Visited a maker of farm machinery that sells through dealers to spraying contractors. They want a folding, battery-powered quadcopter that sprays crops from a 50 L tank, and expect to sell 2,000 a year.

**Flight.** It carries 50 kg of liquid. With battery and empty tank it should weigh 45 kg. For gusts with a full tank, each rotor must be able to pull 510 N. On one pack it should hover fully loaded for 6 minutes, with a fifth of the charge left.

**Spraying.** 12 L/min in total. The pilot sets the drop size from the ground, in flight, without changing the flow. He also wants to see what is left in the tank to the nearest litre.

**Transport.** One person folds it by hand, without tools. Folded, with its propellers on, it must fit a space in a van 2.7 m long, 0.9 m wide and 0.9 m high, beside the mixing tank.

**What it must take.**
- The customer's own battery pack: 18 cells, 66.6 V (75.6 V full), 30 Ah, 13.5 kg. Its body is 250 mm wide and 132 mm deep. It slides in from above on a groove in each side, 4.6 mm wide, 5 mm deep and 35 mm behind its front face, and its power plug faces down.
- Their obstacle radar, a 102 mm drum of 620 g, and their tilting camera. Both look forward.

**Surroundings.** Sun, dust, rain, and sprays that contain solvents. It is hosed down after each day's work and rides over farm tracks. Contractors repair it themselves in season, so a failed motor controller or spray head should come off with a screwdriver or hex key and no soldering.

**Cost.** The customer's price leaves about 4,000 euros of factory cost, without pack, radar and camera. They would rather pay for tools once than for machine time on every unit.

How it is made, and by whom, is open.

# The design

**What a full tank asks of four rotors**

At the target mass, take-off is 95 kg. My parts add up to about 51.6 kg, so I size for 101.6 kg: 101.6 × 9.81 / 4 = 249 N a rotor in hover, on average. A 1,350 mm propeller sweeps 1.43 m², which needs 2.1 kW ideally and about 3.1 kW in practice, or 47 A. Four rotors and some 12 A for the rest make 200 A. Four fifths of 30 Ah then last 7.2 minutes. A 1,000 mm propeller would make the frame smaller, but it needs 1.35 times the power and lasts only 5.4 minutes.

The structure is sized by 510 N at each rotor. On an empty tank that is 4 × 510 / (51.6 × 9.81) = 4 g, which sets the load on everything bolted to the frame.

**Arms that pass over each other**

At the arms, the rotor axes stand 1,519 mm apart fore and aft. They lean 5° about their arms, front and rear toward each other, which leaves about 150 mm between the discs. Each arm reaches 767 mm from its fold axis. Folding down fails, because the front axes are only 552 mm above the floor. Folding sideways at one height fails too: the fold axes are 502 mm apart, so front and rear arms would collide. I therefore set the front arms 76 mm higher. With 50 mm tubes, 26 mm remain between them.

Each arm turns 130° and snaps into a clip on the side beam. With the propellers laid along the arms, the machine is 2.38 m long and about 0.77 m wide. The price is a fixed order: front arms first.

**A tank between the beams**

The tank's body is 591 mm high. Standing on the beams it would bring the filler cap to about 1.19 m. Slung between them, it has its cap at 812 mm. It is rotationally moulded HDPE with a 3 mm wall, since the lobed hollow shape then needs no core and only a cheap tool.

A float alone reads poorly when the machine tilts, so four 50 kg load cells carry the tank and the float is a second reading. Cups locate the tank after 0.6 mm of play. The screws that keep it down have 2 mm, so they carry no weight.

**Direct drive and swinging blades**

Hover takes about 13 N m at 2,100 rpm, and full thrust about 27 N m at 3,050 rpm. A bought 60 KV outrunner gives 0.16 N m per ampere, so it carries about 82 A and 170 A; it is rated for 88 A. That is only 7% above the average hover, so each motor's share, with the battery at the rear, must be worked out and its heat tested. A reducer would allow a smaller motor, but adds gears and seals in dust and spray. Two 6003 bearings carry a 17 mm shaft, and a vaned cover pumps air through the windings.

A blade of about 209 g, with its centre of mass 296 mm out, pulls 0.209 × 319² × 0.296 = 6.3 kN. Plastic alone would creep at the pivot, so each blade is moulded in PPS-GF40 over a 7075 eye and swings on a 10 mm shoulder screw. PPS keeps its stiffness when wet.

**From rotor to frame**

The arm's bending at the sleeve's mouth is 510 N × 663 mm = 338 N m. A 50 × 46 mm carbon tube sees 97 MPa there. Aluminium of the same size would weigh 630 g instead of 355 g. The largest openings, 26 and 34 mm, lie in the tube's sides, near its neutral axis. Two 5 mm pin holes do cut its top and bottom just inside the sleeve; the stress round them must still be worked out.

At the fold, 510 N × 767 mm = 391 N m. Taken by knuckle bushes 47 mm apart, that is 8.3 kN, or 87 MPa on a 12 × 8 mm bush. The solid 12 mm pin sees about 290 MPa, so it is hardened stainless steel.

An over-centre latch pulls the arm onto its stop with 2 kN at 70 mm, or 140 N m. Against it stand the motor's 27 N m and the sideways pull of the 5° lean, 510 × sin 5° × 0.767 = 34 N m. A catch stops the handle from opening by itself.

Corner brackets join extruded beams. A crossbeam receives 510 N × 687 mm = 350 N m. Screws in clearance holes would slip, so two 8 mm dowels 61 mm apart take it: with the lift itself, up to 6.0 kN on one, or 187 MPa on the 4 mm wall.

**Liquid into the downwash**

With pressure nozzles, drop size follows pressure and so flow. Spinning discs separate the two: the pumps set the flow, and disc speed sets the drops. An 82 mm disc hangs under each rear motor, in the downwash. Two bought pumps with magnetic couplings, 8 L/min each, have no shaft seal to wear. They screw into a manifold low on the tank's front, over a small sump. Its front port takes the filter; with that unscrewed, the tank drains down to the sump.

**Leads that fold, boxes that are hosed**

Leads and hose pass through the corner and round a drum of 25 mm radius on the pivot pin. The 10 mm hose thus bends at three diameters' radius. Folding draws slack from loops in the frame.

The motor controllers sit on the arms, 137 mm inboard of the motors, which keeps phase leads short and puts the fins in the downwash. Their plugs stay in cradles on the tube, and the finned cases plug on over foam gaskets. No lead hangs on a case. The power box has a gasketed lid and drains. The nose bay has a lip seal and a vent membrane.

**What 2,000 a year pays for**

The cost aim decides the frame. A moulded carbon frame would save mass but needs hours of hand work. Sawn aluminium extrusions and A380 castings need little.
- **Die castings:** corners, sleeves, mounts, motor housings, hubs and controller cases. They need draft and even walls, and little is machined beyond seats, bores, faces and threads.
- **Mouldings:** covers, clips and boxes in glass-filled nylon, the nose in ASA.
- **Sawn stock:** beams, rails, 28 mm legs and 22 mm braces.
- **Cut sheet:** deck and camera bracket, which need no tool.

Stator and magnets, pumps, spray motors, load cells, bearings and connectors are bought.

**Assembly and repair**

The frame is screwed together in a jig, then the dowel holes are reamed through bracket and beam in one pass. Power box, legs, radar and camera follow, then the finished arms, the tank, the nose and the propellers.

Each case of a controller comes off with four screws. A spray head has two screws, a plug and a hose with two screw clips. A spare beam or bracket comes without dowel holes and must be reamed through its mate, which is workshop work.

**Check against the note**

- **50 L, 50 kg:** met for the volume, as 50 L stand below the breather's mouth; the lift is to be tested.
- **45 kg empty:** missed, at about 51.6 kg, to which thicker corners will add. The battery takes 13.5 kg, and metal castings cost mass that a carbon frame would save. A question for the customer: is this mass acceptable, or is a carbon frame worth its extra cost, once its saving has been worked out?
- **510 N a rotor:** missed for the frame, as its corners may reach their yield at this load. The thrust itself is to be tested, within the limit of 3,250 rpm. The motor gives 27 N m × 319 rad/s = 8.6 kW, against 6.2 kW ideal.
- **6 minutes:** 7.2 by calculation; to be tested.
- **12 L/min:** pumps rated 16 together; to be tested with hoses.
- **Drop size, litre reading:** to be tested.
- **Folded size:** met, 2.38 × 0.77 × 0.81 m in a space of 2.7 × 0.9 × 0.9 m.
- **Folding by hand:** met for tools, as a catch and a handle free each arm; one person's effort is to be tested, and the clearance over the rear corners, below, is open.
- **Battery:** met for the grooves, 4.6 mm wide and 5 mm deep; a lip 3.5 mm thick reaches 4.5 mm into each. The note says of the power plug only that it faces down, so the customer must send its drawing.
- **Radar and camera:** met, both on the chin and looking forward.
- **Sun, dust, rain, washing, solvents, farm tracks:** to be tested. The ASA nose, polycarbonate lamp windows and EPDM seals must first be checked against the solvents in use, and changed where these attack them.
- **Repair:** met, with screwdriver and hex key. Ear clips on the spray head's hose would need pincers, so it has a small screw clip at each end. The head's hose tail stands 23 mm from the spray motor's axis: less 16 mm for the motor and 5 mm for the hose, 2 mm are free for the clip's band, where a tail at 21.5 mm would leave 0.5 mm. The clip's screw lies beside the hose, in the 18 mm between motor and collar, but behind the collar's rim, as the tail ends only 3 mm above it. A driver reaches it well only across the empty collar, so this clip is tightened before the motor goes in, and a spare head comes with its hose. The hose has no slack, so it is freed at the valve first and then slides out with the head.
- **Cost:** not costed, so the 4,000 euros aren't shown; parts, tools and labour must be priced before release. Castings, mouldings and sawn beams serve it.

Two weak spots need early tests. The corner casting may see 150 to 185 MPa at the surface of its radii at full thrust, which is about the alloy's yield. A cracked corner can drop the machine, so before release it needs larger radii and thicker walls there, sized by calculation for a margin against yield and fatigue, at some cost in mass. The front arms must then rise by as much as the fork's plates thicken, since their folded controllers pass only about 1 mm over the rear corners. Pivot play and arm sag may use up that 1 mm, so they must be worked out and added to the rise. The blades are estimated to be free of flutter up to 3,900 rpm, and the drive could reach 3,400. That would leave only 15% on an estimate, so the controllers are limited to 3,250 rpm, which leaves 20%. That is only 7% above the 3,050 calculated for full thrust, and covers air down to about 1.08 kg/m³, as at 35 °C and 500 m. The thrust test must show 510 N within the limit. Hotter or higher fields, which the customer must name, need stiffer blades and a higher limit. The model doesn't have the corners' larger radii and thicker walls yet, nor the raised front arms.

design.py (build123d, millimetres) builds the pieces and their assembly, and ends with product, the parts list, where each made piece names the folder of its shop programs. Its other words: bodies: what moves as one, the first standing still; joins: how the copies of a body hold; joints: a tree, each at 0 in the pose drawn; flexible: thin and springy; stops: copies that meet at the end of a range; cables: drawn only; order: each copy with the way it comes from, and how far; show: about six seconds of the product at work; bends: pressed aside as the other moves; limbs: a latch, tab or flap that bends as part of its piece; carries: the load of its use; yearly: how many are made in a year; spec: the ratings, loads, sizes and flows of such a product; drives: what moves each axis; tools: tool points with their payload; balances: it walks, flies, swims or balances; tolerances: datums, sizes and fits that matter, by piece. Part 1 of 5:

FILE: design.py
"""Folding agricultural spraying quadcopter, 50 L class. X forward, Y left, Z up."""

import math
from collections import defaultdict
from contextlib import contextmanager, suppress
from functools import cache

from build123d import *


# Arms
PIVOT_X, PIVOT_Y = 251, 272  # fold axes
LEVEL = {1: 552, -1: 476}  # front and rear arms: folded, one lies over the other
ARM_ANGLE = 50  # from the fore-and-aft line
ARM_OFFSET = 20  # tube axis beside its fold axis
ARM_LENGTH = 767  # fold axis to motor axis
FOLD = 180 - ARM_ANGLE
TUBE_D, TUBE_BORE, TUBE_START = 50, 46, 46
MOTOR_LEAN = 5  # about the tube, toward the side it folds to
BLADE_ANGLE = {1: 37, -1: 34}

# Fold hinge and latch, along the arm from its fold axis
FORK_HALF, FORK_GAP, FORK_CUTTER = 35, 29, 100
FORK_CUTTER_AT = (0, 37.5)
STOP_X = 43.5  # the sleeve butts on the corner here
SLEEVE_END, SLEEVE_D = 104, 58
PIVOT_D, BUSH_D, BUSH_LENGTH, SHIM, SHIM_D = 12, 14, 8, 1.5, 24  # a solid pin in four bushes: 290 MPa of bending at full thrust
EAR_HALF = FORK_GAP + BUSH_LENGTH
PIVOT_WASHER, PIVOT_GROOVE_D, GROOVE_W = 1, 11.5, 1.1  # under the fork, for a retaining ring; the groove is to DIN 471
KNUCKLE_SEAT, KNUCKLE_END = FORK_GAP - SHIM - 0.05, -18
GUIDE_R, GUIDE_HALF, GUIDE_FLAT = 25, 19, 9.2  # the leads and the hose fold round this drum, the hose at three diameters' radius
CROSS_PIN_X = 90
LATCH_Y, LATCH_PIN_X, PIN_D, LINK_PIN_HALF, PIN_FLAT = -50, 5, 8, 11.5, 3
STUD_START, STUD_LENGTH, STUD_HEX = 40, 45, 7
ROD_D, ROD_LENGTH = 4, 50  # the stud is screwed along this rod until the closed link pulls about 2 kN, and locked by a nut
HANDLE_X = STUD_START + STUD_LENGTH + PIN_FLAT
SEAT_THICKNESS, SEAT_BOLTS = 2, [(-37.5, z) for z in (-8.5, 8.5)]  # the hardened plate that the cam bears on
CAM_R, CAM_THROW, CAM_PAST = 9, 8, 5  # the cam rests 5 degrees past centre
CAM_X, CAM_Y = -CAM_THROW * math.cos(math.radians(CAM_PAST)), -CAM_THROW * math.sin(math.radians(CAM_PAST))
HANDLE_LENGTH, HANDLE_HALF, HANDLE_REST, HANDLE_WALL, HANDLE_DRAFT = 62, 8, 6, 3, 1.2
HANDLE_BACK = CAM_Y - CAM_R
GUARD_END, GUARD_GAP, GUARD = 84, 1.5, 2.5  # the catch's tab lifts until it meets this end of the handle
CATCH_PIN = (54, -2)
CATCH_ROOT = (65, -8)
LINK_SWING, HANDLE_SWING, CATCH_LIFT = 40, 90, 4
BAND = (137, 149)
COLLAR, COLLAR_D = (228, 274), 56.6
CABLE_SEAL, SEAL_WAYS = (48, 56), {"power": (8, 4, 6.5), "lead": (15, 4, 4.5), "hose": (7, 13.5, 10)}  # toward the latch, up or down, across

# Frame
BEAM_Y, BEAM_W, BEAM_H, BEAM_R = 200, 30, 60, 3  # outer face, section
BEAM_Z, BEAM_SLOPE, BEAM_END = 507, 9, 228
CROSS_X, CROSS_W, CROSS_H, CROSS_END = 293, 30, 50, 200  # outer face, section
BEAM_LAP, CROSS_LAP, BEAM_WALL, INNER_WALL = 3, 4, 2, 1.5  # the extrusions' outer walls, which lap the corners; their tops and bottoms; their inner walls
LAP = 8  # the corner's walls that the beams are screwed to
BEAM_BOLTS = [(152, 0), (166, 0), (218, -12), (218, 12)]
CROSS_BOLTS = [(y, z) for y in (150, 190) for z in (-14, 14)]  # clear of the inner pin, where the beam is bent most
SHEAR_PIN, BEAM_PINS, CROSS_PINS = (8, 12), [(141, 0), (218, 0)], [(129, 0), (190, 0)]
BOX_Y = 45
BOX_BOLTS = [(y, z) for y in (-BOX_Y, BOX_Y) for z in (-12, 12)]
RAIL_Y, RAIL_BOLTS, RAIL_Z = 102, (-12, 12), (284, 498)
RADIO_BOLTS = [(271, -104), (285, -104)]
CELL_AT, CELL_BOLT, CELL_H, BUTTON_D, BUTTON_H = 125, 20, 30, 22, 8  # load cells along the side beams
SEAT_PLATE = 3  # between a load cell and the tank
CELL_HALF, KEEPER_Z, KEEPER_WALL, KEEPER_D, KEEPER_SLEEVE = 15, 13, 4, 7, 8  # a screw and sleeve in each load cell keep the tank down
BUTTON_TAPER, CUP_PLAY, KEEPER_PLAY = 20, 0.6, 2  # the cups meet the buttons long before a keeper is touched, so all load is weighed
JUNCTION_AT, JUNCTION_BOLT = 190, 12  # the load cells' boxes, along the side beams
CLIP_HALF, CLIP_BOLTS = 20, (-15, 15)
CLIP_Z = sum(LEVEL.values()) / 2
CLIP_JAW = (PIVOT_Y + ARM_OFFSET - BEAM_Y, LEVEL[1] - CLIP_Z)

# Landing gear
LEG_D, BRACE_D, LEG_WALL, BRACE_WALL = 28, 22, 1.5, 1
LEG_RAKE, LEG_SPLAY = 16.5, 10
RAKE, SPLAY = math.tan(math.radians(LEG_RAKE)), math.tan(math.radians(LEG_SPLAY))
LEG_TOP = {1: (268, 173), -1: (267, 173 + (LEVEL[1] - LEVEL[-1]) * SPLAY)}
LEG_TILT, LEG_HEADING = math.degrees(math.atan(math.hypot(RAKE, SPLAY))), math.degrees(math.atan2(SPLAY, RAKE))
FOOT_R, FOOT_HALF, FOOT_SOCKET, FOOT_SEAT, FOOT_BOLT = 19, 43, 90, 18, 78
FOOT_BORE, FOOT_WASHER = 27.4, 2.5  # the rubber grips the leg, whose end stands on a steel washer
SOCKET_LENGTH, SOCKET_SEAT, SOCKET_FLANGE, SOCKET_BOLT_R = 83, 14, 5, 27
BRACE_Z, BRACE_START, BRACE_BOLT = 226, 23, 43
TEE_HALF, TEE_REACH, TEE_BOLT = 57, 55, -46

# Motor mount, upward from the tube's axis
MOUNT_HALF, MOUNT_WIDTH, MOUNT_TOP, MOUNT_FLANGE, MOUNT_R = 51, 92, 72, 4, 28.5
MOUNT_BOLTS = [(x, y) for x in (-32, 32) for y in (-40, 40)]
CLAMP_BOLTS, CLAMP_Z, CLAMP_HALF, CLAMP_SLEEVE = (-18, 18), -34.5, 22.6, 3
LEAN_PINS = {1: 18, -1: 34}  # a pin through mount and tube sets the lean; each hand has its own hole
MOTOR_DOWELS, MOUNT_DRAINS = [(0, -42.5), (0, 42.5)], [(-18, 28), (18, 28)]
LEAD_PORT, LEAD_R, LEAD_ANGLES = -36, 44.5, (167, 180, 193)  # the motor's socket over the tube, and the phase leads through the motor's floor
PHASE_BARREL, PHASE_SEAT, PHASE_FACE, PHASE_PLATE = 20, 28.6, 58, 3  # the socket's barrel, its seat and its face; the plug's flange
PHASE_CONTACTS, PHASE_BOLTS = [(5, 120), (5, 0), (5, -120)], [(37.3, 157), (37.3, -157)]  # radius and angle

# Motor and propeller, upward from the mount's face
BEARING_BORE, BEARING_D, BEARING_W, BEARING_TOP = 17, 35, 10, 34  # 6003
SPACER_LENGTH = BEARING_TOP - 2 * BEARING_W
STATOR_BORE, STATOR_D, STATOR_Z, SLOTS, POLES = 76, 130, (11, 33), 36, 42
BELL_D, YOKE_BORE, YOKE_Z, BELL_TOP, BELL_HUB = 142, 136, (7, 38), 43, 49
COVER_D, COVER_BOLT_R, VANES = 162, 25, 24
HUB_Z, PLATE_Z = (52, 66), (84, 89)
BLADE_PIN_D, BLADE_PIN_LENGTH, BLADE_WASHER, HUB_BOSS_D, HUB_BOSS_Z = 10, 30, 2, 14.5, 45.5  # ISO 7379 shoulder screws
HUB_BOLTS = [(x, y) for x in (-13, 13) for y in (-15, 15)]
BLADE_PIVOT, BLADE_ROOT, ROOT_R, BLADE_SWING, BLADE_STEP = 45, 12.3, 19.2, 119, 15
# along the blade: leading edge, trailing edge, pitch, thickness, how far the neck has become an aerofoil, and height over the root
BLADE = [(0, 15, -15, 0, 8, 0, 0), (18, 15, -15, 0, 11.6, 0, 0), (36, 15, -15, 0, 12, 0, 0), (48, 19, -18, 4, 11, 0.2, 0.2), (64, 26, -28, 12, 8.4, 0.6, 1), (90, 31, -43, 19, 6.5, 1, 1.5),
         (125, 33, -47, 20, 6.4, 1, 1.5), (200, 32, -45, 17, 6.3, 1, 1), (300, 29, -38, 13, 6.2, 1, 0), (400, 26, -31, 10.5, 6.1, 1, -2), (500, 22, -24, 9, 5.8, 1, -5), (580, 17, -19, 8, 4.2, 1, -8),
         (630, 7, -17, 7.5, 2.4, 1, -10)]
FOIL_PEAK, FOIL_TAIL, FOIL_CAMBER = 0.21, 0.14, 0.04  # thick in front, thin behind and cambered: its weight lies near its lift, against flutter
EYE_R, EYE_BORE, EYE_BUSH, EYE_THICKNESS, EYE_END = 15, 12, 12, 6, 50  # the metal eye and tang inside a blade's root
EYE_KEYS, EYE_KEY_D, EYE_RESTS = [(x, 0) for x in (13, 23, 33, 43)], 6, [(-10.5, 0), (18, -6.5), (18, 6.5)]
FLUTES, FLUTE_W, FLUTE_SKIN = [(-13, 42, 56), (-6.5, 51.5, 61), (0, 51.5, 71), (6.5, 51.5, 84), (13, 42, 86), (19.5, 53, 86)], 1.8, 4.3  # under the neck: across, from, to

# Speed controller: x along the arm from its middle, z outward from the tube
ESC_X = ARM_LENGTH - 137
ESC_HALF, ESC_FACE, CASE_WALL, CRADLE_WALL, EAR_TOP = 39, 44, 1.5, 1.8, 50
FOAM, FOAM_SQUEEZE, FOAM_LAND = 2, 0.6, 2  # the gasket under each case, and its width under a plug's flange
CRADLE_BACK, CRADLE_COLLAR = ESC_FACE - FOAM + FOAM_SQUEEZE, -120
DRIVER_ROOF, FILTER_ROOF, BAND_TOP, FIN_HEIGHT, FIN_PITCH = 78, 68, 87, 12, 6.5
ESC_EARS = [(x, y) for x in (-34, 34) for y in (-43.5, 43.5)]
SIGNAL_PORT, POWER_PORT, HOSE_SLOT = -61, 49, -75
ESC_SLOTS = {HOSE_SLOT: 7.2} | dict.fromkeys((-53, -18, 0, 18, 55), 5.5)  # place and half width
CRADLE_BOLTS, CRADLE_SEAT, CRADLE_NUT = [(CRADLE_COLLAR + 5, 31.5), (66, 43.5)], 4, 13  # in lugs, outside the sealed rooms
DRIVER_BOARD, DRIVER_Z = (-88, 68, 33), 68  # from, to, half width; its top face
DRIVER_BOLTS = [(x, y) for x in (-54, 62) for y in (-28, 28)]
FILTER_BOARD, FILTER_Z = (-72, 52, 30), 58
FILTER_BOLTS = [(-42, 0), (27, 0)]
LINK_PADS, PHASE_PADS = [(41, -4.5), (41, 4.5)], [(53, 11), (60, 0), (53, -11)]  # plus first
SIGNAL_PITCH = 3
SIGNAL_PADS = [(SIGNAL_PORT + column * SIGNAL_PITCH / 2, row * SIGNAL_PITCH) for row in range(-2, 3) for column in (-1, 1)]
WINDOW, WINDOW_THICKNESS, WINDOW_BOLTS = (-75, -61, -26, 26), 2, [(-70, -22.5), (-70, 22.5)]
BOARD, FET_ROWS, FET_PITCH = 1.6, (-33.5, -13), 10.7
VOLTS, ROTOR_AMPS, PHASE_AMPS, PEAK_AMPS = 66.6, 47, 88, 170  # from the battery; in the windings at rated and at peak torque

# Atomizer, under the tube's axis
ATOMIZER = [(-29, 56, 50.2, 4.5), (-42, 56.4, 50.6, 4.7), (-150, 75, 75, 37), (-226, 77, 77, 38)]  # z, length, width, corner
ATOMIZER_FLOOR, FEED_R, DISC_D, DISC_Z = -244, 23, 82, -259  # the hose's tail leaves 2 mm beside the motor for a screw clip's band
ATOMIZER_BOLTS = [(x, y) for x in (-8, 8) for y in (-8, 8)]
SCOOP_Z, SCOOP_FLOOR, SCOOP_HALF = -165, 31.4, 10  # a ribbed scoop in each side of the housing

# Tank
TANK_WALL, TANK_FRONT, TANK_TOP, TROUGH = 3, 140, 748, 716  # 50 L stand at z 725, under the breather's mouth
KEEL_FRONT, KEEL_FLOOR, KEEL_HALF = 144, 157, 30  # a flat land for the outlet's weld, over a small sump
NECK_X, NECK_D, NECK_TOP, MOUTH_D = -65, 166, 768, 130
THREAD_D, THREAD_PITCH, THREAD_PLAY, RING_TOP = 184, 5, 0.8, 790  # filler cap; the play comes off the ring's flanks, and half as much off its crests
GAUGE_X, GAUGE_D, GAUGE_HOLE, LOBE_R = 92, 22, 28, 22
OUTLET = (182, 0, 187)  # middle of the manifold
PORT_D, PORT_PITCH, PORT_Y, FILTER_PORT = 33, 2, 48, 40
FEED_TAIL, SPRAY_TAIL = (10, 8), (8, 6)  # outside and bore, for PU hoses 12 x 9 and 10 x 7.5
RING_BORE, RING_CORD, RING_GROOVE = 37, 2.5, 1.9  # O-ring in each pump's shoulder, squeezed 24%
BREATHER, BREATHER_D, BREATHER_WALL = ((-328, -150, 604), (-143, -138, 733)), 14, 1.5

# Nose and tail
DECK_Z, DECK = LEVEL[1] + FORK_HALF, 2
NOSE_Z, NOSE_WALL = (578, 662), 2.2
NOSE = [(218, 150, 12), (240, 176, 12), (291, 170, 14), (292, 131, 8), (299, 121, 8), (352, 68, 6), (372, 52, 8)]
TOWER, TOWER_D, TOWER_TOP = (258, 167), 60, 679
NOSE_DRAFT, TOWER_BLEND = 1.5, 6
NOSE_BOLTS, NOSE_POST = [(x, s * y) for x, y in ((230, 126), (305, 95)) for s in (-1, 1)], 60
DECK_PROPS, RIVET_NUT_D, RIVET_NUT_HEAD = [(283, s * y) for y in (22, 58) for s in (-1, 1)], 6, 1  # screwed to the crossbeam here, the deck rings at 190 Hz, over the blades' 113
DECK_GAP, SEAL_LEG, SEAL_H, SEAL_LIP, SEAL_SQUEEZE = 0.9, (4.3, 7), 7, 1.4, 0.6  # a lip round the deck wipes the cover's wall
HUB_BOARD, HUB_BOLTS_XY, STANDOFF = (228, 282, 58), [(x, y) for x in (233, 277) for y in (-53, 53)], 8
DECK_PORT, DECK_PORT_D, NOSE_PORT, NOSE_PORT_D, DECK_VENT = (245, 102), 34, 355, 14, (330, 56)
POWER_D, PHASE_D, LEAD_D, SENSOR_D, COAX_D, HOSE_D, FEED_D = 6.5, 5.5, 4.5, 3, 2.5, 10, 12  # leads and hoses
HUB_RANKS = (41, 25, 9)
HUB_ROWS = {234: ("{} cells", "{} pump"), 243: ("rear {} signal", "rear {} spray"), 251: ("front {} signal",)}
HUB_PLUGS = {name.format(hand): (x, side * y) for hand, side in (("left", 1), ("right", -1)) for x, row in HUB_ROWS.items() for name, y in zip(row[::-1], HUB_RANKS[::-1])}
HUB_PLUGS |= {"flow meter": (243, 41), "level gauge": (243, -41), "radio": (251, -25), "lamp": (251, -41), "payload": (251, 25),
              "supply": (275, 40), "radar": (276, 20), "controller": (276, 0), "camera": (276, -20), "receiver": (276, -40)}
CHIN_Z, CHIN_HALF, CHIN_FRONT = (520, 576), 62, 442
RADAR, RADAR_D, RADAR_BOLT = (448, 0, 645), 102, (386, 66.5)
CAMERA, CAMERA_HALF, CAMERA_BOLTS, CAMERA_DIP = (397, 0, 472), 21, (318, 346), 15
PLUG_AT, CAMERA_PORT, CAMERA_BUSH = (304, 488), 364, 13
BOX_Z, BOX_HALF, BOX_FRONT = (440, 500), 85, -195
BOX_BACK = CROSS_W - CROSS_X
POWER_BOARD, POWER_Z, POWER_THICKNESS = (-251, -201, 70), 468, 2
POWER_BOLTS = [(x, y) for x in (-245, -207) for y in (-38, 38)]
LID_BOLTS = [(x, y) for x in (-257, -201) for y in (-79, 79)]
ARM_SOCKET_X, ARM_SOCKET_Y, ARM_POLES = {1: -217.5, -1: -239.5}, 58, 9
AUXILIARY_PADS, AUXILIARY_Z = (-228.5, 40), POWER_Z + 26  # left: to the power module; right: to the flight controller
BOX_DRAINS, GASKET, GASKET_SQUEEZE = [(-229, -66), (-229, 66)], 2, 0.4
LID_Z = BOX_Z[1] + GASKET - GASKET_SQUEEZE
ARM_PLUG = (18, 10)  # width and height of an arm's power plug
METER_BOLTS = [(-225, -20), (-225, 20)]
SOCKET_X, SOCKET_TOP = -240, 526
BATTERY = (-440, -308, 125)  # back, front, half width
LAMP_BOLT = 22

CAP_HEAD = {3: (5.5, 2.5), 4: (7, 3), 5: (8.5, 4), 6: (10, 5)}  # head, key
PITCH = {2.5: 0.45, 3: 0.5, 4: 0.7, 5: 0.8, 6: 1, 8: 1.25, PORT_D: PORT_PITCH}
CUT = Mode.SUBTRACT
ALONG_X = Plane.YZ  # sketches in y and z
ALONG_Y = Plane.XZ  # sketches in x and z; its normal is -y


# ---------------------------------------------------------------- sketches and features

def tan(degrees):
    return math.tan(math.radians(degrees))


def polar(r, degrees):
    return r * math.cos(math.radians(degrees)), r * math.sin(math.radians(degrees))


def rect(x0, x1, y0, y1, r=0):
    return [(x0, y0, r), (x1, y0, r), (x1, y1, r), (x0, y1, r)]


def both_sides(half):
    """An outline that is symmetric about the x axis, from its upper half."""
    return [*half, *((p[0], -p[1], *p[2:]) for p in reversed(half) if p[1])]


def outline(points, inset=0):
    """A face through corners (x, y) or (x, y, radius), drawn in by inset."""
    if sum(a[0] * b[1] - b[0] * a[1] for a, b in zip(points, [*points[1:], points[0]])) < 0:
        points = points[::-1]
    corners, edges, ends = [Vector(p[0], p[1]) for p in points], [], []
    for k, corner in enumerate(corners):
        come, go = (corner - corners[k - 1]).normalized(), (corners[(k + 1) % len(corners)] - corner).normalized()
        turn = math.atan2(come.cross(go).Z, come.dot(go))
        corner += Vector(0, 0, 1).cross(come + go).normalized() * (inset / math.cos(turn / 2))
        r = points[k][2] if len(points[k]) > 2 else 0
        r = r and max(r - math.copysign(1, turn) * inset, 0.8)
        reach = r * abs(math.tan(turn / 2))
        ends.append((corner - come * reach, corner + go * reach, come))
    for (_, last, _), (first, second, way) in zip([ends[-1], *ends], ends):
        if (first - last).length > 1e-5:
            edges.append(Edge.make_line(last, first))
        if (second - first).length > 1e-5:
            edges.append(Edge.make_tangent_arc(first, way, second))
    return Face(Wire(edges))


def prism(points, start, end, draft=0, on=Plane.XY, inset=0):
    """An outline extruded from start to end along a plane's normal; draft narrows it toward the end."""
    way = 1 if end > start else -1
    face, run = outline([(p[0], way * p[1], *p[2:]) for p in points], inset), Vector(0, 0, abs(end - start))
    solid = Solid.extrude_taper(face, run, draft) if draft else Solid.extrude(face, run)
    return on.location * Pos(0, 0, start) * Rot(90 - 90 * way, 0, 0) * solid


def cone(x, y, d, start, end, draft=0, on=Plane.XY):
    base = Plane(on.from_local_coords((x, y, start)), x_dir=on.x_dir, z_dir=on.z_dir * (end - start))
    height = abs(end - start)
    return Solid.make_cone(d / 2, d / 2 - height * tan(draft), height, base) if draft else Solid.make_cylinder(d / 2, height, base)


def revolved(profile, on=Plane.XY):
    """A profile of (radius, height) revolved about a plane's normal."""
    return on.location * Solid.revolve(Plane.XZ.location * outline(profile), 360, Axis.Z)


def pad(points, start, end, draft=0, on=Plane.XY, inset=0, mode=Mode.ADD):
    add(prism(points, start, end, draft, on, inset), mode=mode)


def bosses(places, d, start, end, draft=0, on=Plane.XY, mode=Mode.ADD):
    add([cone(x, y, d, start, end, draft, on) for x, y in places], mode=mode)


def spin(profile, on=Plane.XY, mode=Mode.ADD):
    add(revolved(profile, on), mode=mode)


def around(count, solid, start=0, mode=Mode.ADD):
    with PolarLocations(0, count, start):
        add(solid, mode=mode)


def hole(at, along, d, depth, **more):
    """A drilled hole. more: flat (its bottom), ream, sink (a countersink's diameter)."""
    return dict(at=Vector(at), along=Vector(along).normalized(), d=d, depth=depth, **more)


def tapped(at, along, size, depth):
    return hole(at, along, size - PITCH[size], depth + 3 * PITCH[size], tap=size, tap_depth=depth)


def drill(holes):
    for h in holes:
        r, entry = h["d"] / 2, Plane(h["at"], z_dir=h["along"])
        lead = -h.get("lead", 1.5)
        spin([(0, lead), (r, lead), (r, h["depth"]), (0, h["depth"] + (0 if h.get("flat") else r / tan(59)))], entry, CUT)
        if "tap" in h:
            bosses([(0, 0)], h["tap"], lead, h["tap_depth"], on=entry, mode=CUT)
        if "sink" in h:
            spin([(0, 0), (h["sink"] / 2, 0), (0, h["sink"] / 2)], entry, CUT)


def drilled(blank, holes):
    with BuildPart() as piece:
        add(blank)
        drill(holes)
    return piece.part


def flipped(piece):
    """The piece of the other hand."""
    with BuildPart() as other:
        add(piece.mirror(Plane.XZ))
    return other.part


UP, DOWN, FORE, AFT, LEFT, RIGHT = (0, 0, 1), (0, 0, -1), (1, 0, 0), (-1, 0, 0), (0, 1, 0), (0, -1, 0)
CENTRE = [(0, 0)]


# ---------------------------------------------------------------- frame

BEAM = Pos(0, 0, BEAM_Z) * Rot(0, -BEAM_SLOPE, 0)
IN_CORNER = Plane((Pos(PIVOT_X, PIVOT_Y) * Rot(0, 0, ARM_ANGLE)).inverse())  # the airframe's plan, seen from a corner


def plan(x, y, *radius):
    """A point of the airframe's plan in the corner bracket's own axes."""
    p = IN_CORNER.from_local_coords((x, y, 0))
    return (p.X, p.Y, *radius)


def beam_section(width, height, lap, hand):
    """Outline and hollow of a beam's extrusion; its thick wall lies toward that hand."""
    left, right = (INNER_WALL, lap)[::hand]
    return rect(-width / 2, width / 2, -height / 2, height / 2, BEAM_R), rect(left - width / 2, width / 2 - right, BEAM_WALL - height / 2, height / 2 - BEAM_WALL, 1)


def extrusion(section, half, on):
    with BuildPart() as beam:
        pad(section[0], -half, half, on=on)
        pad(section[1], -half, half, on=on, mode=CUT)
    return beam.part


def through(points, along, d, thickness):
    return [hole(p, along, d, thickness + 1) for p in points]


def screw_ways(points, along, size, thickness):
    """Across a box section: the head passes the near wall and bears inside the far one, so the section isn't crushed."""
    along = Vector(along)
    return [h for p in points for h in (hole(p, along, CAP_HEAD[size][0] + 0.5, CROSS_LAP + 2), hole(Vector(p) + along * thickness, -along, size + (0.2 if size == 6 else 0.5), CROSS_LAP + 2))]


def pin_hole(at, along, wall):
    """Drilled and reamed through bracket and beam in one pass, once the two are screwed together in the frame jig."""
    return hole(at, along, SHEAR_PIN[0], wall + 2, ream=True)


def on_beam(end, x, z):
    p = Plane(BEAM).to_local_coords(Vector(end * x, 0, LEVEL[end] + z))
    return p.X, p.Z


def side_beam_holes(side):
    def outward(places, size):
        return screw_ways([(x, -side * BEAM_W / 2, z) for x, z in places], (0, side, 0), size, BEAM_W)

    return [*outward([on_beam(end, x, z) for end in (1, -1) for x, z in BEAM_BOLTS], 6), *outward([polar(z, 90 - BEAM_SLOPE) for z in CLIP_BOLTS], 4),
            *screw_ways([(x + s * half, 0, -BEAM_H / 2) for x, half in ((-CELL_AT, CELL_BOLT), (CELL_AT, CELL_BOLT), (JUNCTION_AT, JUNCTION_BOLT)) for s in (-1, 1)], UP, 4, BEAM_H)]


def side_beam_pins(side):
    return [pin_hole((x, side * BEAM_W / 2, z), (0, -side, 0), BEAM_LAP) for x, z in (on_beam(end, *p) for end in (1, -1) for p in BEAM_PINS)]


SIDE_BEAM_HALF = BEAM_END / math.cos(math.radians(BEAM_SLOPE))


def make_side_beam(side):
    with BuildPart() as beam:
        add(extrusion(beam_section(BEAM_W, BEAM_H, BEAM_LAP, side), 250, ALONG_X))
        add(Rot(0, BEAM_SLOPE, 0) * prism(rect(-BEAM_END, BEAM_END, -20, 20), -100, 100), mode=Mode.INTERSECT)  # both ends stand upright
        drill(side_beam_holes(side) + side_beam_pins(side))
    return beam.part


def crossbeam_holes(end):
    def outward(places, size):
        return screw_ways([(-end * CROSS_W / 2, s * y, z) for s in (-1, 1) for y, z in places], (end, 0, 0), size, CROSS_W)

    return [*outward(CROSS_BOLTS, 6), *outward([(RAIL_Y, z) for z in RAIL_BOLTS if end < 0], 5), *screw_ways([(-CROSS_W / 2, y, z) for y, z in BOX_BOLTS], FORE, 4, CROSS_W),
            *screw_ways([(x - CROSS_X + CROSS_W / 2, y, CROSS_H / 2) for x, y in RADIO_BOLTS if end > 0], DOWN, 3, CROSS_H),
            *through([(x - CROSS_X + CROSS_W / 2, y, CROSS_H / 2) for x, y in DECK_PROPS if end > 0], DOWN, RIVET_NUT_D, BEAM_WALL + 1)]


def crossbeam_pins(end):
    return [pin_hole((end * CROSS_W / 2, s * y, z), (-end, 0, 0), CROSS_LAP) for s in (-1, 1) for y, z in CROSS_PINS]


def make_crossbeam(end):
    return drilled(extrusion(beam_section(CROSS_W, CROSS_H, CROSS_LAP, end), CROSS_END, ALONG_Y), crossbeam_holes(end) + crossbeam_pins(end))


def socket_bolts(end):
    x, y = LEG_TOP[end]
    return [(x + dx, y + dy) for dx, dy in (polar(SOCKET_BOLT_R, LEG_HEADING + a) for a in (90, 180, 270))]


LAP_START, LAP_END, LAP_INNER = 184, 232, 120
TONGUE_ROOT, TONGUE_R, COVE = 19, 8, 2  # the tongue's half height and radius at its root; the radius between side wall and plates
SHELF_R, SHELF_HAUNCH = 11, [(-70, 30), (-20, 25)]  # the shelves leave the side wall in a radius, and thicken toward it
CABLE_WINDOW, WINDOW_WALL = (236, 257, 20.5, 9), 4.5  # from, to, half height, corner; the side wall goes on round it, thinner, to the fork's back
LAP_TIP = [plan(CROSS_X + LAP, LAP_INNER + 2.5), plan(CROSS_X + LAP - 2.5 * tan(90 - ARM_ANGLE), LAP_INNER)]  # a land for the gate
FORK_EDGE = [plan(LAP_START, BEAM_Y + LAP), plan(214, 258, 30), (-4, 26, 20), (30, 24, 12), (STOP_X, 0, 10)]
PIVOT_HOLE, LINK_HOLE = hole((0, 0, EAR_HALF), DOWN, BUSH_D, 2 * EAR_HALF + 2, ream=True, sink=BUSH_D + 1), hole((LATCH_PIN_X, LATCH_Y - ARM_OFFSET, 12), DOWN, PIN_D, 26, ream=True)
CORNER_HOLES = [
    *(tapped(IN_CORNER.from_local_coords((x, BEAM_Y + LAP, z)), -IN_CORNER.y_dir, 6, LAP + 2.5) for x, z in BEAM_BOLTS),
    *(tapped(IN_CORNER.from_local_coords((CROSS_X + LAP, y, z)), -IN_CORNER.x_dir, 6, LAP + 2.5) for y, z in CROSS_BOLTS),
    *(tapped((*plan(x, y), s * FORK_HALF), (0, 0, -s), 4, 10) for s in (1, -1) for end in (1, -1) for x, y in socket_bolts(end))]
CORNER_PINS = [
    *(pin_hole(IN_CORNER.from_local_coords((x, BEAM_Y + LAP, z)), -IN_CORNER.y_dir, LAP) for x, z in BEAM_PINS),
    *(pin_hole(IN_CORNER.from_local_coords((CROSS_X + LAP, y, z)), -IN_CORNER.x_dir, LAP) for y, z in CROSS_PINS)]
FORK = [*FORK_EDGE, (STOP_X, -55), (-45, -55), (-45, -57.6), plan(261, BEAM_Y + 1), plan(258, BEAM_Y), plan(LAP_START, BEAM_Y)]
SHELF = [plan(LAP_END, 164, 20), plan(LAP_END + SHELF_R, BEAM_Y, SHELF_R), plan(BEAM_END - 2, BEAM_Y), plan(BEAM_END - 2, BEAM_Y + LAP / 2), (-45, -55), (-2.5, -55), (-2.5, -78),
         plan(296, 204), plan(296, LAP_INNER), plan(250, LAP_INNER, 10), plan(LAP_END, 140, 10)]


def tongue():
    """Carries the side wall on along the beam, to the far screws and pin."""
    return IN_CORNER.location * prism(both_sides([(132, 8), (LAP_START, TONGUE_ROOT, TONGUE_R), (LAP_START, 27), (LAP_START + 1, 27)]), -BEAM_Y, -BEAM_Y - LAP, on=ALONG_Y)


def coved(room, points):
    """As much of a room between the plates as lies within an outline of the plan, rounded along the side wall."""
    room &= prism(points, -FORK_HALF, FORK_HALF, on=IN_CORNER)
    feet = [(*plan(CABLE_WINDOW[0], BEAM_Y), s * FORK_GAP) for s in (1, -1)]
    return room.fillet(COVE, [room.edges().sort_by_distance(foot)[0] for foot in feet])


def cable_window():
    """For the arm's leads and hose; it widens toward the fork, whose core forms it."""
    start, end, half, r = CABLE_WINDOW
    mouths = [Pos(0, BEAM_Y + run) * ALONG_Y.location * outline(rect(start, end + run / tan(ARM_ANGLE - 2), -half - run * tan(2), half + run * tan(2), r)).outer_wire() for run in (-1, WINDOW_WALL + 1)]
    return IN_CORNER.location * Solid.make_loft(mouths, ruled=True)


@cache
def corner_casting():
    """A fork for the arm and two walls for the beams. X runs along the arm; turned over, it serves the other side."""
    wall = [(-45, -52), (STOP_X, -53.2), (STOP_X, -57.6), (-0.5, -58.4), (-0.5, -80), plan(CROSS_X + LAP, 205), *LAP_TIP,
            plan(CROSS_X, LAP_INNER), plan(CROSS_X, 203), (-4.5, -76), (-4.5, -58.6), (-45, -57.6)]
    bridge = LATCH_PIN_X + 7 / tan(LINK_SWING) - ROD_D / 2 / math.sin(math.radians(LINK_SWING))
    fork_room, shelf_room = prism(rect(-90, 90, -28.9, 28.9), 50, -130, 0.7, ALONG_X), prism(both_sides([(-170, 30), *SHELF_HAUNCH]), -150, 5, 0.7, ALONG_X)
    beam_room = shelf_room & prism(rect(-170, -52, -FORK_HALF, FORK_HALF), -150, 5, 0.7, ALONG_X)  # the cove ends short of the crossbeam
    outside = [(0, BEAM_Y + LAP), (225, BEAM_Y + LAP, 10), (235, BEAM_Y + WINDOW_WALL, 10), (400, BEAM_Y + WINDOW_WALL), (400, 400), (0, 400)]
    with BuildPart() as corner:
        add(prism(FORK, -FORK_HALF, FORK_HALF) - coved(fork_room, outside))
        add(prism(SHELF, -FORK_HALF, FORK_HALF) - coved(shelf_room, rect(0, 400, 0, BEAM_Y)) - beam_room)
        add(cable_window(), mode=CUT)
        pad(wall, -FORK_HALF, FORK_HALF)
        add(tongue())
        for s in (1, -1):
            bosses(CENTRE, 30, s * FORK_HALF, s * EAR_HALF, 25)  # for the bushes
        ears = prism(rect(-80, -56, -11.8, 11.8, 1.5), -1, STOP_X - 0.5, 1, ALONG_X)
        link_slot = prism([(0, -58.6), (0, -76.6), (bridge, -77), (bridge, -90), (50, -90), (50, -57.8)], -6, 6) & prism(rect(-95, -50, -5.1, 5.1), 50, -5, 0.8, ALONG_X)
        add(ears - link_slot)  # the link swings out until it meets the bridge between the ears
    return corner.part


def make_corner_bracket():
    with BuildPart() as corner:
        add(corner_casting())
        bosses([FORK_CUTTER_AT], FORK_CUTTER, -FORK_GAP, FORK_GAP, mode=CUT)  # the shims' seats
        drill([PIVOT_HOLE, LINK_HOLE, *CORNER_HOLES, *CORNER_PINS])
    return corner.part


CLIP_BOTTOM, CLIP_SEATS = -78, [(0, BEAM_Z - CLIP_Z + z) for z in CLIP_BOLTS]
CLIP_LIP, ANTENNA_SEAT, ANTENNA_STUD = CLIP_JAW[1] + COLLAR_D / 2 + 4, 5, 8
CLIP_HOLES = [*(tapped((x, 0, z), LEFT, 4, 12) for x, z in CLIP_SEATS), tapped((0, CLIP_JAW[0], -CLIP_LIP - ANTENNA_SEAT), UP, 4, ANTENNA_STUD + 3)]


def antenna_core():
    return cone(0, CLIP_JAW[0], 3.1, -CLIP_LIP - ANTENNA_SEAT, -CLIP_LIP + 2.5, 0.6)


@cache
def clip_moulding():
    """Two jaws that snap over the collars of the folded arms."""
    y, z = CLIP_JAW
    jaws, grip = [(y, z), (y, -z)], COLLAR_D / 2 - 0.6
    shape = [(-0.6, CLIP_BOTTOM), (24, CLIP_BOTTOM, 6), (34, -52, 10), (y - 14, -52), (y + 12, -30), (y + 12, 30), (y - 12, 60), (42, 64, 14), (24, 34, 10), (-0.6, 24)]
    with BuildPart() as clip:
        for end in (CLIP_HALF, -CLIP_HALF):
            rings = [cone(*jaw, COLLAR_D + 8, 0, end, 0.6, ALONG_X) & prism(rect(0, y + 11, -90, 90), 0, end, 0.6, ALONG_X) for jaw in jaws]
            lips = [prism(rect(y - 2, y + 12.2, h + s * (grip - 2), h + s * (grip + 4.8)), 0, end, 0.6, ALONG_X) for h in (z, -z) for s in (1, -1)]
            ribs = [prism(rect(-5, 75, h - 1.4, h + 1.4), 0, end * 1.1, 1, ALONG_X) for h in (-38, 14)]
            half = (prism(shape, 0, end, 1, ALONG_X) - prism(shape, end, math.copysign(1.5, end), 1, ALONG_X, 3.2).cut(*ribs)).fuse(*rings, *lips)
            mouths = [prism([(y, h - grip + 0.5), (y + 6, h - grip), (y + 14, h - grip - 1.5), (y + 14, h + grip + 1.5), (y + 6, h + grip), (y, h + grip - 0.5)], end, 0, 0.6, ALONG_X, -0.2) for h in (z, -z)]
            add(half.cut(*(cone(*jaw, COLLAR_D, 0, end, -0.6, ALONG_X) for jaw in jaws), *mouths))
        bosses([(0, y)], 9, 1 - CLIP_LIP, -CLIP_LIP - ANTENNA_SEAT)  # seat for the antenna
        add(antenna_core(), mode=CUT)
        pad(rect(-30, 30, -90, 90), 0, 5, on=ALONG_Y, mode=CUT)  # flat seat on the beam
        bosses(CLIP_SEATS, 9, -1, -18, on=ALONG_Y)
        bosses(CLIP_SEATS, 3.1, 0, -15, 0.6, ALONG_Y, CUT)
    return clip.part


def make_arm_clip():
    return drilled(clip_moulding(), CLIP_HOLES)


RAIL = [(-CROSS_X, RAIL_Y - 5, 1), (-CROSS_X, RAIL_Y + 5, 1), (-303.5, RAIL_Y + 5, 2), (-303.5, 128.5, 2), (-316.5, 128.5, 1), (-318.5, 133.5, 1), (-325.5, 133.5, 1), (-327.5, 128.5, 1), (-345, 128.5, 2),
        (-345, 120.5, 1), (-341.5, 120.5, 1), (-341.5, 125.5, 0.5), (-324, 125.5, 0.5), (-323.5, 130.5, 0.5), (-320.5, 130.5, 0.5), (-320, 125.5, 0.5), (BATTERY[1] + 0.5, 125.5, 0.5), (BATTERY[1] + 0.5, RAIL_Y - 5, 1)]
RAIL_AT = Vector(-CROSS_X, RAIL_Y, LEVEL[-1])
RAIL_HOLES = [tapped((0, 0, z), AFT, 5, 16.5) for z in RAIL_BOLTS]


def rail_section(hand):
    return [(x - RAIL_AT.X, hand * (y - RAIL_AT.Y), r) for x, y, r in RAIL]


def make_battery_rail(hand=1):
    """An extrusion whose lip runs in the battery's groove."""
    with BuildPart() as rail:
        pad(rail_section(hand), RAIL_Z[0] - RAIL_AT.Z, RAIL_Z[1] - RAIL_AT.Z)
        drill(RAIL_HOLES)
    return rail.part


# ---------------------------------------------------------------- landing gear

def leg_point(end, side, z):
    drop = LEVEL[end] - FORK_HALF - z
    return Vector(end * (LEG_TOP[end][0] + drop * RAKE), side * (LEG_TOP[end][1] + drop * SPLAY), z)


def leg_plane(end, side, z, heading=0):
    """On a leg's axis at height z: Z runs up the leg, X points outward at that heading."""
    up, (x, y) = Vector(-end * RAKE, -side * SPLAY, 1).normalized(), polar(1, heading)
    out = Vector(end * x, side * y, 0)
    return Plane(leg_point(end, side, z), x_dir=out - up * out.dot(up), z_dir=up)


def in_leg(way):
    """A direction of the airframe in the axes of the front left leg."""
    leg = leg_plane(1, 1, 0)
    return Vector(*(Vector(way).dot(axis) for axis in (leg.x_dir, leg.y_dir, leg.z_dir)))


def across(at, along, half, d=4.5):
    """A hole right through, half to each side of its middle."""
    along = Vector(along).normalized()
    return hole(Vector(at) - along * half, along, d, 2 * half + 1)


LEG_STRETCH = 1 / math.cos(math.radians(LEG_TILT))
LEG_LENGTH = {end: (LEVEL[end] - FORK_HALF - FOOT_R) * LEG_STRETCH - FOOT_SEAT - SOCKET_SEAT for end in LEVEL}
LEG_HOLES = through([(0, LEG_D / 2, z - FOOT_SEAT) for z in (FOOT_BOLT, (BRACE_Z - FOOT_R) * LEG_STRETCH + TEE_BOLT)], RIGHT, 4.5, LEG_D)
BRACE_LENGTH = {"side": leg_point(1, 1, BRACE_Z).X - leg_point(-1, 1, BRACE_Z).X - 2 * BRACE_START, "cross": 2 * leg_point(1, 1, BRACE_Z).Y - 2 * BRACE_START}
BRACE_HOLES = {kind: through([(s * (length / 2 + BRACE_START - BRACE_BOLT), 0, BRACE_D / 2) for s in (-1, 1)], DOWN, 4.5, BRACE_D) for kind, length in BRACE_LENGTH.items()}


def tube(d, bore, start, end, on=Plane.XY, holes=()):
    with BuildPart() as length:
        bosses(CENTRE, d, start, end, on=on)
        bosses(CENTRE, bore, start, end, on=on, mode=CUT)
        drill(holes)
    return length.part


def make_leg(end):
    return tube(LEG_D, LEG_D - 2 * LEG_WALL, 0, LEG_LENGTH[end], holes=LEG_HOLES)


def make_brace(kind):
    return tube(BRACE_D, BRACE_D - 2 * BRACE_WALL, -BRACE_LENGTH[kind] / 2, BRACE_LENGTH[kind] / 2, ALONG_X, BRACE_HOLES[kind])


SOCKET_FACE = Plane(Rot(0, LEG_TILT, 0))
SOCKET_CLAMP, SOCKET_LUG = (23.5, 0, 9 - SOCKET_LENGTH), 5.8
SOCKET_BOLTS = [SOCKET_FACE.from_local_coords((*polar(SOCKET_BOLT_R, a), -SOCKET_FLANGE)) for a in (90, 180, 270)]
SOCKET_BORE = hole((0, 0, -SOCKET_LENGTH), UP, LEG_D, SOCKET_LENGTH - SOCKET_SEAT, flat=True, sink=LEG_D + 1.5)
SOCKET_HOLES, SOCKET_TIP = [*through(SOCKET_BOLTS, SOCKET_FACE.z_dir, 4.5, SOCKET_FLANGE), across(SOCKET_CLAMP, LEFT, SOCKET_LUG)], 34.5


def socket_cores():
    return [cone(0, 0, LEG_D - 0.6, -SOCKET_LENGTH, -SOCKET_SEAT - 0.4, 0.8), prism(rect(8, 36, -2.2, 2.2), -SOCKET_LENGTH, 0, 0.6) - prism(rect(-60, 60, -60, 60), -SOCKET_FLANGE + 1, 40, on=SOCKET_FACE)]


@cache
def socket_casting():
    """A slit sleeve, leaning from a flange that is screwed under the corner."""
    flange = both_sides([(33, 7, 3), (14, 22, 10), (6, SOCKET_TIP, 3), (-6, SOCKET_TIP, 3), (-15, 19, 10), (-38, 0, 6)])
    with BuildPart() as socket:
        add(prism(flange, 16, -20, 0.7, inset=-0.2) & prism(rect(-60, 60, -60, 60), 0, -SOCKET_FLANGE, on=SOCKET_FACE))
        bosses(CENTRE, 36.6, 10, -SOCKET_LENGTH, 0.7)
        pad(rect(12, 30.5, -6.5, 6.5, 2), 0, -SOCKET_LENGTH, 0.6)
        pad(rect(-60, 60, -60, 60), 0, 40, on=SOCKET_FACE, mode=CUT)
        add(socket_cores(), mode=CUT)
        bosses(CENTRE, 24.4, -SOCKET_SEAT - 1, 12, 1, mode=CUT)
    return socket.part


def make_leg_socket():
    return drilled(socket_casting(), [SOCKET_BORE, *SOCKET_HOLES])


TEE_BRANCHES, TEE_D, TEE_PARTING, TEE_SEAT = [in_leg(AFT), in_leg(RIGHT)], 35.4, -8, 17.28
BRANCH_D, SADDLE_DROP = 29, 8
TEE_HOLES = [hole((0, 0, TEE_HALF), DOWN, LEG_D, 2 * TEE_HALF + 1, sink=LEG_D + 1.5), across((0, 0, TEE_BOLT), LEFT, TEE_SEAT),
             *(hole(way * BRACE_BOLT + in_leg(UP) * BRANCH_D / 2, -in_leg(UP), 4.5, 6) for way in TEE_BRANCHES)]


def saddle_plane(way):
    return Plane((0, 0, 0), x_dir=Vector(UP).cross(way), z_dir=way)


def saddle(way, r):
    """A half round with splayed cheeks, along a brace."""
    top, foot = polar(r, 2), (r + (SADDLE_DROP + r * math.sin(math.radians(2))) * tan(2) - r * (1 - math.cos(math.radians(2))), -SADDLE_DROP)
    section = Wire([Edge.make_three_point_arc(top, (0, r), (-top[0], top[1])), *Wire.make_polygon([(-top[0], top[1]), (-foot[0], foot[1]), foot, top], close=False).edges()])
    return saddle_plane(way).location * Pos(0, 0, 5) * Solid.extrude(Face(section), (0, 0, TEE_REACH - 5))


@cache
def tee_moulding():
    """A sleeve on the leg; its sockets for a side brace and a cross brace are open below."""
    with BuildPart() as tee:
        for end in (TEE_HALF, -TEE_HALF):
            bosses(CENTRE, TEE_D, TEE_PARTING, end, 0.7)
        end_wall = cone(0, 0, TEE_D + 1, 25, -15, 0.6)
        add([saddle(way, BRANCH_D / 2) for way in TEE_BRANCHES])
        add([saddle(way, BRACE_D / 2) - end_wall for way in TEE_BRANCHES], mode=CUT)
        for end in (TEE_HALF, -TEE_HALF):
            bosses(CENTRE, LEG_D - 0.2, end, TEE_PARTING, 0.6, mode=CUT)
    return tee.part


@cache
def make_brace_tee():
    return drilled(tee_moulding(), TEE_HOLES)


FOOT_LINE = Plane((0, 0, 0), x_dir=LEFT, z_dir=in_leg(FORE))
FOOT_POCKETS, FOOT_POCKET_D = [in_leg(FORE) * s for s in (-39, -13, 13, 39)], 18.5


def make_foot():
    reach = FOOT_HALF + FOOT_R
    with BuildPart() as foot:
        spin([(0, -reach), (FOOT_R, -reach, FOOT_R), (FOOT_R, reach, FOOT_R), (0, reach)], FOOT_LINE)
        spin([(0, 0), (17.8, 0), (17.8, FOOT_SOCKET, 1.5), (0, FOOT_SOCKET)])
        add(prism([(-27, 22), (30, 4), (16, 34), (-16, 44)], -3, 3, on=ALONG_Y))  # gusset
        floor, bore = FOOT_SEAT - FOOT_WASHER, FOOT_BORE / 2
        spin([(0, floor), (bore, floor), (bore, FOOT_SOCKET - 1), (bore + 0.8, FOOT_SOCKET), (0, FOOT_SOCKET)], mode=CUT)
        add([cone(p.X, 0, FOOT_POCKET_D, -50, p.Z + 6) for p in FOOT_POCKETS], mode=CUT)
        bosses([(0, FOOT_BOLT)], 4.5, -20, 20, on=ALONG_Y, mode=CUT)
        for s in (1, -1):
            bosses([(0, FOOT_BOLT)], 9, s * TEE_SEAT, s * 20, on=ALONG_Y, mode=CUT)
    return foot.part


def make_lamp_strap():
    """Draws the lamp up against the front brace."""
    with BuildPart() as strap:
        add(cone(0, 0, BRACE_D + 6, -20, 20, on=ALONG_Y) & prism(rect(-20, 20, -19, 19), 1, 20, 2))
        pad(rect(-LAMP_BOLT - 7, LAMP_BOLT + 7, -9, 9, 5), 1, 5, 2)
        bosses(CENTRE, BRACE_D, -21, 21, on=ALONG_Y, mode=CUT)
        bosses([(-LAMP_BOLT, 0), (LAMP_BOLT, 0)], 4.5, 0, 6, mode=CUT)
    return strap.part


# ---------------------------------------------------------------- arm root and latch

SLEEVE_BORE = hole((SLEEVE_END, 0, 0), AFT, TUBE_D + 0.1, SLEEVE_END - TUBE_START, flat=True, sink=TUBE_D + 2)
SHIM_SEATS = [hole((0, ARM_OFFSET, s * (KNUCKLE_SEAT + 1)), (0, 0, -s), SHIM_D + 1, 1, flat=True) for s in (1, -1)]
KNUCKLE_HOLE = hole((0, ARM_OFFSET, KNUCKLE_SEAT), DOWN, BUSH_D, 2 * KNUCKLE_SEAT + 2, ream=True, sink=BUSH_D + 1)
CROSS_HOLES = [hole((CROSS_PIN_X, 0, s * 29.3), (0, 0, -s), 5, 7, ream=True) for s in (1, -1)]
SLEEVE_SIDE, LATTICE_DEPTH = 38, 6

SEAT_X, SEAT_Y = HANDLE_X + CAM_X - CAM_R, LATCH_Y + CAM_Y - CAM_R * tan(15)  # the cam seat's face, and its outer edge
SEAT_BACK = SEAT_X - SEAT_THICKNESS
SEAT_HOLES = [tapped((SEAT_BACK, y, z), AFT, 3, 7.5) for y, z in SEAT_BOLTS]


@cache
def sleeve_casting():
    """Takes the tube; its hollow knuckle turns in the corner's fork, and its two ears carry the latch cam's seat."""
    knuckle = [(-29.5, -28.3, 9), (SLEEVE_SIDE, -28.3, 3), (SLEEVE_SIDE, 28.3, 3), (-29.5, 28.3, 9)]
    flange = both_sides([(-60, 20, 4), (-34, 24, 6), (-24, FORK_HALF, 6), (SLEEVE_SIDE + 1, FORK_HALF, 4)])
    ears = [(STOP_X + 2, -26), (SEAT_BACK, -26), (SEAT_BACK, SEAT_Y), (SEAT_X, SEAT_Y - 0.1), (SEAT_X + 8 * tan(30), SEAT_Y - 8.1), (STOP_X + 2, SEAT_Y - 8.1)]
    lug = [(-14, -40), (STOP_X, -40), (STOP_X, 41), (KNUCKLE_END, 41, 12), (KNUCKLE_END, 8, 10), (-14, -2, 10)]
    with BuildPart() as sleeve:
        add(prism(knuckle, STOP_X, KNUCKLE_END - 1, 0.7, ALONG_X) & prism(lug, -40, 40))
        pad(flange, STOP_X, STOP_X + 4, 1, ALONG_X)
        spin([(0, STOP_X), (30.6, STOP_X), (30.3, 64), (SLEEVE_D / 2 + 0.4, 80), (SLEEVE_D / 2, SLEEVE_END, 1), (0, SLEEVE_END)], ALONG_X)
        add(prism(ears, -13, 13) & prism(rect(-59.8, -20, -12, 12, 1.5), STOP_X, 80, 1, ALONG_X))
        for s in (1, -1):
            add(prism(rect(-56, -20, s * 16, s * 19.5), STOP_X, 80, 1, ALONG_X) & prism([(STOP_X, -56), (50, -56), (76, -22), (STOP_X, -22)], -25, 25))
        pad(rect(-70, -30.8, -5.1, 5.1, 1), 85, STOP_X - 1, 0.8, ALONG_X, mode=CUT)  # slot for the link
        window = both_sides([(-25.3, 23.8, 2.5), (1, 23.8, 3), (9, 19.7, 3), (29.6, 19.7, 1)])  # the walls are thicker where the bushes sit
        pad(window, KNUCKLE_END, STOP_X, 0.7, ALONG_X, mode=CUT)
        bosses(CENTRE, TUBE_D - 0.6, SLEEVE_END, TUBE_START + 0.5, 0.7, ALONG_X, CUT)
        bosses(CENTRE, 43, TUBE_START + 1, STOP_X, 2, ALONG_X, CUT)
        cell = [(-11.5, -12), (11.5, -12), (11.5, 12), (-11.5, 12)]
        add([prism([(x, z), (x + a[0], z + a[1]), (x + b[0], z + b[1])], -SLEEVE_SIDE - 1, LATTICE_DEPTH - SLEEVE_SIDE, 3, ALONG_Y, 0.8)
             for x in (6.5, 29.5) for z in (-12, 12) for a, b in zip(cell, cell[1:] + cell[:1])], mode=CUT)  # lattice
    return sleeve.part


def make_arm_sleeve():
    return drilled(sleeve_casting(), [SLEEVE_BORE, *SHIM_SEATS, KNUCKLE_HOLE, *CROSS_HOLES, *SEAT_HOLES])


def make_cable_guide():
    """A drum round the pivot pin, inside the knuckle; its flat lies on the knuckle's wall."""
    back = rect(-GUIDE_R - 5, 9, -GUIDE_R - 5, GUIDE_FLAT)
    with BuildPart() as guide:
        for end in (GUIDE_HALF, -GUIDE_HALF):
            drum = cone(0, 0, 2 * GUIDE_R, 0, end, 0.6) & prism(back, 0, end, 0.6)
            web = math.copysign(0.8, end)
            room = cone(0, 0, 2 * GUIDE_R - 3.6, end, web, 0.6) & prism(back, end, web, 0.6, inset=1.8)
            add(drum - (room - cone(0, 0, PIVOT_D + 4.2, 0, end, 0.6)))
        for end in (GUIDE_HALF, -GUIDE_HALF):
            bosses(CENTRE, PIVOT_D + 0.7, end, 0, 0.6, mode=CUT)
    return guide.part


def make_cam_seat():
    """Straddles the link on the sleeve's ears. X runs across the arm, Y up."""
    half, slot = 11.5, STUD_HEX / 2 + 0.8
    with BuildPart() as seat:
        pad(both_sides([(LATCH_Y + 5.5, slot, 1), (SEAT_Y + 0.1, slot), (SEAT_Y + 0.1, half), (-34, half, 2)]), 0, SEAT_THICKNESS)
        bosses(SEAT_BOLTS, 3.2, 0, SEAT_THICKNESS, mode=CUT)
    return seat.part


PIVOT_GROOVE_Z = -EAR_HALF - PIVOT_WASHER - 0.1


def pivot_profile(stock=0):
    r, head, top, end = PIVOT_D / 2 - 0.0125 + stock, 9, EAR_HALF, PIVOT_GROOVE_Z - GROOVE_W - 2  # f7 in the bushes
    return [(0, end), (r - 0.5, end), (r, end + 0.8), (r, top), (head, top), (head, top + 1.5), (head - 0.5, top + 2), (0, top + 2)]


def latch_profile(end, stock=0):
    r = PIN_D / 2 - 0.02 + stock
    return [(0, -end), (3.5, -end), (r, 0.5 - end), (r, end - 0.5), (3.5, end), (0, end)]


PIN_SEATS = [hole((s * PIN_D / 2, 0, 0), (-s, 0, 0), 8.5, PIN_D / 2 - PIN_FLAT, flat=True) for s in (1, -1)]
LINK_PIN_HOLE, HANDLE_PIN_HOLE = tapped((PIN_FLAT, 0, 0), AFT, ROD_D, 9), hole((PIN_FLAT, 0, 0), AFT, 4.2, 8)
STUD_HOLES = [tapped((0, 0, 0), FORE, ROD_D, 15), tapped((STUD_LENGTH, 0, 0), AFT, 4, 10)]


def turned(profile, holes=()):
    with BuildPart() as piece:
        spin(profile)
        drill(holes)
    return piece.part


def make_pivot_pin():
    with BuildPart() as pin:
        spin(pivot_profile())
        spin(rect(PIVOT_GROOVE_D / 2, PIVOT_D, PIVOT_GROOVE_Z - GROOVE_W, PIVOT_GROOVE_Z), mode=CUT)
    return pin.part


def make_link_pin():
    return turned(latch_profile(LINK_PIN_HALF), [PIN_SEATS[0], LINK_PIN_HOLE])


def make_handle_pin():
    return turned(latch_profile(HANDLE_HALF), [*PIN_SEATS, HANDLE_PIN_HOLE])


def make_latch_stud():
    with BuildPart() as stud:
        with BuildSketch(ALONG_X):
            RegularPolygon(STUD_HEX / 2, 6, major_radius=False)
        extrude(amount=STUD_LENGTH)
        drill(STUD_HOLES)
    return stud.part


HANDLE_HOLES = [hole((*at, HANDLE_HALF), DOWN, d, 2 * HANDLE_HALF + 2) for at, d in (((0, 0), PIN_D + 0.1), (CATCH_PIN, 3))]  # play for the hardening; the link pulls one way only


def handle_slot():
    slot = prism(rect(-25, 75, -4.5, 4.5), -12, 12, 1, ALONG_Y, -0.25)
    return slot - prism([(STUD_HEX / 2 + 0.05, -13), (80, -13), (80, HANDLE_BACK + HANDLE_WALL), (STUD_HEX / 2, HANDLE_BACK + HANDLE_WALL)], -8, 8)


@cache
def handle_casting():
    """A steel channel that lies over the link; its two cheeks end in the cam."""
    nose, under = CAM_X - CAM_R, HANDLE_BACK - GUARD_GAP
    guard = [(50, HANDLE_BACK, 8), (HANDLE_LENGTH - 1, under - GUARD, 8), (GUARD_END - 0.1, under - GUARD, 1), (GUARD_END, under), (HANDLE_LENGTH + 0.2, under)]
    shape = [(nose, HANDLE_BACK, CAM_R), *guard, (HANDLE_LENGTH - 0.3, HANDLE_REST), (30, HANDLE_REST, 10), (12, CAM_Y + CAM_R, 10), (nose, CAM_Y + CAM_R, CAM_R)]
    cheeks = rect(-20, 95, -HANDLE_HALF, HANDLE_HALF)
    with BuildPart() as handle:
        for end in (-12, 15):
            add(prism(shape, -12, 12) & prism(cheeks, -CAM_Y, end, HANDLE_DRAFT, ALONG_Y))
        add(handle_slot(), mode=CUT)
    return handle.part


def make_latch_handle():
    return drilled(handle_casting(), HANDLE_HOLES)


LIP_END, LIP_UNDER = 67.5, HANDLE_REST + 3  # the band's lip, from the handle's pin


def make_safety_catch():
    """Lifting the tab bends the thin root and draws the barb from under the band's lip; then it meets the handle's guard, which takes the hand's pull."""
    back = HANDLE_BACK + HANDLE_WALL
    root = [(47, back + 0.05, 1), (HANDLE_LENGTH + 0.3, back + 0.05), (HANDLE_LENGTH + 0.3, 2, 1), (47, 2, 1)]
    spring = [(HANDLE_LENGTH - 1, back + 0.05), (HANDLE_LENGTH + 0.6, back + 0.05), (HANDLE_LENGTH + 0.6, back - 2), (69, back - 2), (69, back), (64, back), (63, back + 1.5), (HANDLE_LENGTH - 1, back + 1.5)]
    tab = [(68, HANDLE_BACK), (102, HANDLE_BACK, 1), (102, back, 1), (70.2, back, 1), (70.2, 14), (68.4, 14), (LIP_END - 0.8, LIP_UNDER + 0.8), (LIP_END - 0.8, LIP_UNDER + 0.05), (68, LIP_UNDER + 0.05)]
    with BuildPart() as catch:
        for s in (1, -1):
            pad(root, 0, s * 4.3, 1)
            pad(spring, 0, s * 4.3, 1)
            pad(tab, 0, s * 7, 1)
            for x0, x1 in ((48.5, 51), (57, 60.6)):
                pad(rect(x0, x1, back + 1.8, 0.4), s * 4.3, s * 1, 1, mode=CUT)
        bosses([CATCH_PIN], 3, -5, 5, mode=CUT)
    return catch.part


def make_arm_band():
    """The closed handle rests on its pad."""
    top, length = LATCH_Y + HANDLE_REST, BAND[1] - BAND[0]
    with BuildPart() as band:
        bosses(CENTRE, 56.2, 0, length, 1, ALONG_X)
        pad(rect(top - 0.1, -22, -11, 11, 1.5), 0, length, 0.6, ALONG_X)
        pad(rect(top, LATCH_Y + LIP_UNDER + 0.05, -8, 8), length - 1, HANDLE_X + LIP_END - BAND[0], 0.6, ALONG_X)
        pad(rect(top + 3.2, -28.3, -8, 8, 1), length, 0, 1, ALONG_X, mode=CUT)
        bosses(CENTRE, TUBE_D + 0.35, 0, length, 0.6, ALONG_X, CUT)
    return band.part


def make_arm_collar():
    length = COLLAR[1] - COLLAR[0]
    with BuildPart() as collar:
        spin([(0, 0), (COLLAR_D / 2, 0, 1), (COLLAR_D / 2, length, 1), (0, length)], ALONG_X)
        pad(rect(-37, -24, -4, 4, 2), 0, length - 5, on=ALONG_X)
        bosses(CENTRE, TUBE_D + 0.05, 0, length, on=ALONG_X, mode=CUT)
    return collar.part
